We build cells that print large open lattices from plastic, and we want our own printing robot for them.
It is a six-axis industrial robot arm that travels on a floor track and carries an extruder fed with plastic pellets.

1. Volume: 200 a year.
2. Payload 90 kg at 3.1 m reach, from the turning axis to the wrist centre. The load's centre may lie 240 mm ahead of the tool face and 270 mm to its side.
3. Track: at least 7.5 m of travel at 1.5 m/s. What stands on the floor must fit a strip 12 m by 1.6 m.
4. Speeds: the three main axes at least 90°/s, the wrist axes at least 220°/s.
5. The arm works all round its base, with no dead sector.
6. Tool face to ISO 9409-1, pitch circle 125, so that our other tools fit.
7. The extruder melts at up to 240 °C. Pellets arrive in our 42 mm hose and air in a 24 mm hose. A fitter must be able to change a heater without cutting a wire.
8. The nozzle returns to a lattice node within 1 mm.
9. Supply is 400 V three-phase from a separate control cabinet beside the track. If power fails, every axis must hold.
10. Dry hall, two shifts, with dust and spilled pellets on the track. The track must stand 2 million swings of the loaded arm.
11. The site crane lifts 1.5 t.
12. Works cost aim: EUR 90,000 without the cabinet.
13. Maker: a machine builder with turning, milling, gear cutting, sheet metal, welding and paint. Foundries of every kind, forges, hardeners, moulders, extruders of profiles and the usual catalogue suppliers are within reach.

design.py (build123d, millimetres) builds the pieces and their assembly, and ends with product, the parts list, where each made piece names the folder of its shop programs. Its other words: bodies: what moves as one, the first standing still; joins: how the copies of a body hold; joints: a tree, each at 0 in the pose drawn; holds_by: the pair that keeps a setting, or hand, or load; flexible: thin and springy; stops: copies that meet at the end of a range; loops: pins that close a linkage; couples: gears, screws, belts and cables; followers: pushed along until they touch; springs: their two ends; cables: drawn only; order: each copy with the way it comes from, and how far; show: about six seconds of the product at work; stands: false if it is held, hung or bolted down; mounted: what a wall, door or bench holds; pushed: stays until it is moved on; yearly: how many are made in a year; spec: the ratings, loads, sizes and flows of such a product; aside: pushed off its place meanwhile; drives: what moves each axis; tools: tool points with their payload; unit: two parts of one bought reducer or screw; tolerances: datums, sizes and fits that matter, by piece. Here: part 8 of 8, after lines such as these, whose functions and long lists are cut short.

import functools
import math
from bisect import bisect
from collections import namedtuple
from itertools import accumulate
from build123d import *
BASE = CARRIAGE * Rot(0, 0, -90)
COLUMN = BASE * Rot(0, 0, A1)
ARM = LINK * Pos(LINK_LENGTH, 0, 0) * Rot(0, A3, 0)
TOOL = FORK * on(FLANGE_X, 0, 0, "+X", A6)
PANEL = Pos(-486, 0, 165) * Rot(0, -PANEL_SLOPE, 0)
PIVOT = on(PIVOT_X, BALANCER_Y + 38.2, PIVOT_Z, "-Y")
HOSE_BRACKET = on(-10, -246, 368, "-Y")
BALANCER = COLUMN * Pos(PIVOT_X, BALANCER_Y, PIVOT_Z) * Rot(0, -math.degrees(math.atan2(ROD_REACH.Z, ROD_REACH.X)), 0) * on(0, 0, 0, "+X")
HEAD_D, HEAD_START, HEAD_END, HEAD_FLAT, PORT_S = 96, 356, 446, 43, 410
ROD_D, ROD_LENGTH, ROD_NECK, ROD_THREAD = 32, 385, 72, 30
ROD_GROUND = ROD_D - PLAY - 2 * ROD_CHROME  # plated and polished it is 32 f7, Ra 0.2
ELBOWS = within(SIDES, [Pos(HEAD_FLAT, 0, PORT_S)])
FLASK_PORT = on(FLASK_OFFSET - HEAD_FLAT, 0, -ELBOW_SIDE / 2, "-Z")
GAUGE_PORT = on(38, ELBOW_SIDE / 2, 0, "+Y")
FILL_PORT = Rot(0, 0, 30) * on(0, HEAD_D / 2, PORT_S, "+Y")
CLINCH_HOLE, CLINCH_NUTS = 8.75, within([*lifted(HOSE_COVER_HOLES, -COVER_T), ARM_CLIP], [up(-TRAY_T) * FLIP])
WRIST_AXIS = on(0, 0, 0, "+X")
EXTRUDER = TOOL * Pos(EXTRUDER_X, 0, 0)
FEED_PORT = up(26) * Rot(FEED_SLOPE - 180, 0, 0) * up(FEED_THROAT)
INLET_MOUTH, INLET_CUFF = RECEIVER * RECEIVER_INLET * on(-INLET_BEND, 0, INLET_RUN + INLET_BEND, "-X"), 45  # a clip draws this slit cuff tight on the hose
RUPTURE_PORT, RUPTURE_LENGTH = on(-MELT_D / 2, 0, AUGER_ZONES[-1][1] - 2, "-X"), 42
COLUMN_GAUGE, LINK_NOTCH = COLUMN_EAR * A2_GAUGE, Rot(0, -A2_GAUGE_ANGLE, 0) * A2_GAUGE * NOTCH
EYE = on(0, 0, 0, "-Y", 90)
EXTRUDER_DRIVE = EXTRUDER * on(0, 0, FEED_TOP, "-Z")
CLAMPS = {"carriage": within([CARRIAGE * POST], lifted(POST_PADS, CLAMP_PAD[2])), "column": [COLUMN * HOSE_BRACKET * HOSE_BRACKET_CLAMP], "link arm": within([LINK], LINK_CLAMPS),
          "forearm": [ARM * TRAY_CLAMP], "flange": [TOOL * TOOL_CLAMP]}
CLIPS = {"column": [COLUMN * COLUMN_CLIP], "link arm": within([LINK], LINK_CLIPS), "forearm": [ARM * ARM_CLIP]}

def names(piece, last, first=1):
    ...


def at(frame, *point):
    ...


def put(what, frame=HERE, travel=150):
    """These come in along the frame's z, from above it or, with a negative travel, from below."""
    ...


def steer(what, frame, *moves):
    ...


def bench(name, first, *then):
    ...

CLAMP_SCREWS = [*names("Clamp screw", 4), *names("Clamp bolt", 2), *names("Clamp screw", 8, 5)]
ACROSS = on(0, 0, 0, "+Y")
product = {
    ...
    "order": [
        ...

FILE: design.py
        bench("cylinder head", ["Cylinder head-1"], *[put([f"Flask elbow-{k + 1}"], BALANCER * elbow * WRIST_AXIS, 30) for k, elbow in enumerate(ELBOWS)], put(["Rod seal-1"], BALANCER, -110), put(["Guide bush-1"], BALANCER, -110),
              put(["Rod wiper-1"], BALANCER, 30)),
        bench("bellows", ["Bellows-1"], put(["Bellows clip-1"], BALANCER, -30)),
        bench("counterbalance", ["Cylinder barrel-1"], put(["Cylinder eye-1"], BALANCER, -40), put(["Eye bush-1"], BALANCER * EYE), put(["Barrel seal-1"], BALANCER, 20), put(["@piston"], BALANCER, 300), put(["@cylinder head"], BALANCER, 250),
              put(["Fill coupling-1"], BALANCER * FILL_PORT, 30), put(["@bellows"], BALANCER, 180), put(["Rod eye-1"], BALANCER, 50), put(names("Flask seal", 2), BALANCER, -30), put(names("Accumulator", 2), BALANCER, -30),
              *[put([copy], BALANCER * ELBOWS[0] * GAUGE_PORT, 30) for copy in ("Gauge seal-1", "Pressure gauge-1")], put(["Oil plug-6"], BALANCER * ELBOWS[1] * GAUGE_PORT, 30)),
        steer(["@counterbalance"], BALANCER, (0, 0, -130), (0, 90, 0), (400, 0, 0)),
        put(["Pivot pin-1", "Rod pin-1"], COLUMN * PIVOT),
        put(["Pivot cap-1", "Rod keeper-1"], COLUMN * PIVOT),
        put([*names("Pivot screw", 2), *names("Keeper screw", 4), "Taper plug-2", "Taper plug-3", "Gauge cartridge-3"], COLUMN * PIVOT, 40),
        put(["Gauge cartridge-2"], COLUMN * COLUMN_GAUGE, 50),
        # Extruder and dress pack
        bench("feed block", ["Feed block-1"], put(["Feed pipe-1"], EXTRUDER * FEED_PORT, 30)),
        bench("barrel", ["Melt barrel-1"], put(["Barrel flange-1"], TOOL, -50)),
        bench("extruder drive", ["Extruder drive-1", "Extruder drive output-1"], put(["Auger-1"], TOOL, 50), put(["Motor plug-4", "Resolver plug-8"], EXTRUDER_DRIVE, 30)),
        bench("extruder", ["Tool plate-1"], put(["Earth lug-2", "Tool junction box-1", "Lead clip-2"], TOOL, -80), put(["Tool earth screw-1", "Clip screw-6", *names("Lead plug", 7)], TOOL, -80),
              put(names("Junction box screw", 2), TOOL, 40), put(["Hose clamp-7"], TOOL, -150), put(names("Clamp screw", 12, 11), TOOL, -150), steer(["Trunk plug-1"], TOOL, (0, 11, 0), (0, 0, -150)),
              put(["@feed block"], TOOL, -50), put(["@barrel"], TOOL, 50), put(names("Barrel screw", 4), TOOL, 60), put(["@extruder drive"], TOOL, -620),
              put(names("Drive screw", 4), EXTRUDER_DRIVE, 320),
              *[put([copy], TOOL, 450) for copy in ("Wool ring-1", "Band heater-1", "Foil jacket-1", "Wool ring-2", "Band heater-2", "Foil jacket-2", "Wool ring-3", "Wool ring-4", "Band heater-3")],
              put(["Nozzle lance-1"], TOOL, 40), put(["Lance heater-1"], TOOL), put(["Nozzle-1"], TOOL, 40), put(["Nozzle heater-1"], TOOL, 80), put(["Pellet receiver-1", "Receiver filter-1"], TOOL, -200),
              put(["Rupture plug-1"], EXTRUDER * RUPTURE_PORT, 30), put(["Inlet clip-1"], EXTRUDER * INLET_MOUTH, 40)),
        put(["Tool spacer-1"], TOOL, 40),
        put(["@extruder"], TOOL, 60),
        put([*names("Tool screw", 6), "Air valve-1"], TOOL, 90),
        put(names("Valve screw", 2), TOOL, 90),
        *[put([f"{piece}-{k + 1}"], place, 40) for k, place in enumerate(CLIPS["column"] + CLIPS["link arm"]) for piece in ("Harness clip", "Clip screw")],
        bench("hose tray", ["Hose tray-1"], *[put([f"Clinch nut-{k + 1}"], ARM * place, 20) for k, place in enumerate(CLINCH_NUTS)], put(["Harness clip-4", "Hose clamp-6"], ARM, -40),
              put(["Retractor-1", "Retractor slider-1"], ARM), put(["Clip screw-4", *names("Clamp bolt", 4, 3), *names("Retractor screw", 2)], ARM, -40), put(names("Lock nut", 4, 3), ARM, 60), put(["Return spring-1"], ARM)),
        put(["@hose tray"], ARM),
        put(names("Tray screw", 4), ARM),
        put(["Hose cover-1", "Front hose cover-1"], ARM),
        put(names("Cover screw", 4), ARM * ACROSS, -20),
        put([*names("Cover screw", 8, 5), "Lead clip-1"], ARM * ACROSS, 20),
        put(["Clip screw-5"], ARM * ACROSS, 30),
        put(["Hose bracket-1"], COLUMN * HOSE_BRACKET),
        put(names("Bracket screw", 2), COLUMN * HOSE_BRACKET),
        *[step for k, place in enumerate(CLAMPS["carriage"] + CLAMPS["column"] + CLAMPS["link arm"]) for step in (put([f"Hose clamp-{k + 1}"], place, 40), put(CLAMP_SCREWS[2 * k:2 * k + 2], place, 40))],
        put(names("Lock nut", 2), CLAMPS["column"][0], -30),
        put(["Twin clamp-1"], ARM, 40),
        put(names("Clamp screw", 10, 9), ARM, 40),
        # The connector box is closed once the harness is in
        bench("connector panel", ["Connector panel-1"], put(["Main motor socket-1", "Motor socket-1", "Data socket-1"], BASE * PANEL), put(names("Socket screw", 12), BASE * PANEL)),
        *[put(step, BASE * PANEL, 40) for step in (["Panel gasket-1"], ["@connector panel"], names("Panel screw", 12))],
    ],
    "show": [
        {"move": {"A2": 6, "A3": 2, "A5": -8, "auger": -360}, "seconds": 0.8},
        {"move": {"A1": 9, "A2": 0, "A3": -3, "A4": 20, "A5": -25, "A6": -20, "retractor": 120, "auger": -720}, "seconds": 0.9},
        {"move": {"A1": 18, "A2": 7, "A3": 2, "A4": 34, "A5": -48, "retractor": 150, "auger": -1080}, "seconds": 0.9},
        {"move": {"E1": 700, "A1": 55, "A2": 28, "A3": -35, "A4": 60, "A5": -30, "A6": 30, "retractor": 30, "auger": -1440}, "seconds": 1.4},
        {"move": {"E1": 300, "A1": 25, "A2": -42, "A3": 12, "A4": 34, "A5": -15, "A6": 0, "retractor": 60}, "seconds": 1.3},
        {"move": {"E1": 0, "A1": 0, "A2": 0, "A3": 0, "A4": 0, "A5": 0, "retractor": 0}, "seconds": 1.2},
    ],
    "tolerances": {"Piston rod": {"features": [{"at": [ROD_GROUND / 2, 0, -ROD_LENGTH / 2], "size": "js6", "ra": 0.2}]}},
    "stands": False,
    # Four M24 bonded anchors hold each plate; they belong to the floor and are left out
    "mounted": names("Floor plate", 6),
    "spec": {"grams": 4717000, "volts": 400, "mates": [["Tool flange-1", "PCD 125"]], "hot": dict.fromkeys([*names("Band heater", 3), "Lance heater-1", "Nozzle heater-1"], 240),
             "flows": [{"of": "hydraulic oil", "bar": 250, "in": at(BALANCER, 22, 0, HEAD_START), "out": at(BALANCER * ELBOWS[0] * FLASK_PORT, 0, 0, -19), "bore": 6}]},
}
